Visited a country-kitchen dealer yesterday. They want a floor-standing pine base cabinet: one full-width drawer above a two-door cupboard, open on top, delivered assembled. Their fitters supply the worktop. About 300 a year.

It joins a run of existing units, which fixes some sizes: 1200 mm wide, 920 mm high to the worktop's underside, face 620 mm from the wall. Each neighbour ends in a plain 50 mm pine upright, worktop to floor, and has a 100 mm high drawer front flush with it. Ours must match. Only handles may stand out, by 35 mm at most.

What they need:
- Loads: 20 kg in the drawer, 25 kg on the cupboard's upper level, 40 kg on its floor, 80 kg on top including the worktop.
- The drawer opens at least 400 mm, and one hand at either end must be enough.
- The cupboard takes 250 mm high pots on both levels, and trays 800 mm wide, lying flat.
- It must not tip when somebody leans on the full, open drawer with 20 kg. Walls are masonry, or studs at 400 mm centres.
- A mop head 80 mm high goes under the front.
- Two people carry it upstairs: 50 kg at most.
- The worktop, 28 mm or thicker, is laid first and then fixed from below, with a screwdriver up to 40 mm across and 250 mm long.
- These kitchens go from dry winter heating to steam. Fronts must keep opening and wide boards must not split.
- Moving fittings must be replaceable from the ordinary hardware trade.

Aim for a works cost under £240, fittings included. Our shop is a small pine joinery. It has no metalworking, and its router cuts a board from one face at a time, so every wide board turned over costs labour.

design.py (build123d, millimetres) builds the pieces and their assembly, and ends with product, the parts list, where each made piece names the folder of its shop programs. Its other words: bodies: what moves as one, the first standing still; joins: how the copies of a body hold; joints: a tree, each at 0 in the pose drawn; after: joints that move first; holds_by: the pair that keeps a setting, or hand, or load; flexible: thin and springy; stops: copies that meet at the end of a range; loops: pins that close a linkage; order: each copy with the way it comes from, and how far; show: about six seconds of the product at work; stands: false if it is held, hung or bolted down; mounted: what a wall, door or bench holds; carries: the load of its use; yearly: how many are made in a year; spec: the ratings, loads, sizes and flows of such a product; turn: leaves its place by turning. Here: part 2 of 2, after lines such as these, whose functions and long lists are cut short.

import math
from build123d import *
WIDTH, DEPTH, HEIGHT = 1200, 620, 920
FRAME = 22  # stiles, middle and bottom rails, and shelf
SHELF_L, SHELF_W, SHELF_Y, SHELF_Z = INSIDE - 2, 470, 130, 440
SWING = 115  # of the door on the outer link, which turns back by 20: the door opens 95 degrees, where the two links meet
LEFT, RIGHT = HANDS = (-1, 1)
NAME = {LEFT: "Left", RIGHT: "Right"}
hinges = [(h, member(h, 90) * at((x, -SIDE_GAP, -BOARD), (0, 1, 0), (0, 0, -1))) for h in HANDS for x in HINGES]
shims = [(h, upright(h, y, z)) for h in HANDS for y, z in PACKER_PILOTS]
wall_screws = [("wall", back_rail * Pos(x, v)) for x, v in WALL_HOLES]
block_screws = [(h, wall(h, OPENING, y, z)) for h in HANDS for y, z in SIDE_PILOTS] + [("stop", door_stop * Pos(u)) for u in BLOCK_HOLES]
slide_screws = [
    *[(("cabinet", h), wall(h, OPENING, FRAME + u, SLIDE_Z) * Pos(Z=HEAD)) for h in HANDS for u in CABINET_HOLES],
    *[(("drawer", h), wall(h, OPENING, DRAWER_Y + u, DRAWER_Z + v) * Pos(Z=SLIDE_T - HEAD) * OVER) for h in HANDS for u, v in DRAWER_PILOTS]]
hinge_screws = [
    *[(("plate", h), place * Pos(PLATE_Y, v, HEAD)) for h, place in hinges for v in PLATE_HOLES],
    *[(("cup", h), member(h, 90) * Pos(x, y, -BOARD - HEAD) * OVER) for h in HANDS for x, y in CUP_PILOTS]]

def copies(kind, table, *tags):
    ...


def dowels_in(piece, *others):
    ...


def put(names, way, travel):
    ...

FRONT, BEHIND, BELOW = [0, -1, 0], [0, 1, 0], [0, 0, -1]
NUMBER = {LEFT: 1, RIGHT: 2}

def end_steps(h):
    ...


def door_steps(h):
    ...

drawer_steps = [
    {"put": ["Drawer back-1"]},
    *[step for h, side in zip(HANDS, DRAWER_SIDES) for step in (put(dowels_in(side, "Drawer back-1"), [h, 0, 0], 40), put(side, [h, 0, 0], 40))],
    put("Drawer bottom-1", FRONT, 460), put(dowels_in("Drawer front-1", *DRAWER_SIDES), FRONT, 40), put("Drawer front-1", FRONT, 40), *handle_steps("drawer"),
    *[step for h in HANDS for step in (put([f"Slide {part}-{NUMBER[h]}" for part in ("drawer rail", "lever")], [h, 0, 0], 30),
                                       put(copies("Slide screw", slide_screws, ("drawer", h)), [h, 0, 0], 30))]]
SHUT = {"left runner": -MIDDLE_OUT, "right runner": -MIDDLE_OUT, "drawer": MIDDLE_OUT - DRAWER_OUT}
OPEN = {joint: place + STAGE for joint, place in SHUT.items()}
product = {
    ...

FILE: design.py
    "order": [
        {"group": "left end", "steps": end_steps(LEFT)}, {"put": ["@left end"]},
        {"group": "floor", "steps": [{"put": ["Bottom-1"]}, put(dowels_in("Bottom rail-1", "Bottom-1"), FRONT, 40), put("Bottom rail-1", FRONT, 40)]},
        put("@floor", [1, 0, 0], 80), put("Back-1", [1, 0, 0], 1200), put(["Top rail-1", "Middle rail-1", "Back rail-1"], [1, 0, 0], 1200),
        {"group": "right end", "steps": end_steps(RIGHT)}, put("@right end", [1, 0, 0], 80),
        # The shims are chosen once case and drawer are measured, and the packers' screws are then drawn tight
        {"put": copies("Packer shim", shims, *HANDS), "path": [[0, 0, 50], [0, 60, 0], [0, 0, 100]]},
        put("Door stop-1", FRONT, 80), put(copies("Block screw", block_screws, "stop"), BELOW, 60),
        {"put": ["Shelf-1"], "turn": {"at": [-SHELF_L / 2, 0, SHELF_Z + FRAME], "axis": FRONT, "angle": 20}, "path": [[31, 0, 0], [0, 0, -150], [0, -DEPTH, 0]]},
        *[step for h in HANDS for step in (put([f"Slide {part}-{NUMBER[h]}" for part in ("cabinet rail", "middle rail", "guide")], FRONT, 500),
                                           put(copies("Slide screw", slide_screws, ("cabinet", h)), [-h, 0, 0], 30))],
        *[put(names, [-h, 0, 0], 30) for h in HANDS for names in (copies("Hinge plate", hinges, h), copies("Hinge screw", hinge_screws, ("plate", h)))],
        *[step for h in HANDS for step in ({"group": f"{NAME[h]} door", "steps": door_steps(h)}, put(f"@{NAME[h]} door", FRONT, 100))],
        put(copies("Wall screw", wall_screws, "wall"), FRONT, 80),  # by the fitter, with the drawer taken out
        {"group": "drawer", "steps": drawer_steps}, put("@drawer", FRONT, 360)],

    "show": [{"move": OPEN, "seconds": 0.8}, {"move": SHUT, "seconds": 1.4},
             {"move": {"left door": SWING, "right door": SWING}, "seconds": 1.6}, {"move": {"left door": 0, "right door": 0}, "seconds": 1.4},
             {"move": dict.fromkeys(SHUT, 0), "seconds": 1}],
    "carries": [{"on": ["Drawer bottom-1"], "newtons": 250}, {"on": ["Shelf-1"], "newtons": 300}, {"on": ["Bottom-1"], "newtons": 500},
                {"on": ["Left side-1", "Right side-1", "Top rail-1", "Back rail-1"], "newtons": 1000}],  # the worktop and what stands on it
    "stands": False, "mounted": ["Back rail-1", *copies("Wall screw", wall_screws, "wall")],  # its weight is on the floor; the wall keeps it from tipping
    "spec": {"size": [WIDTH, None, HEIGHT]},
}
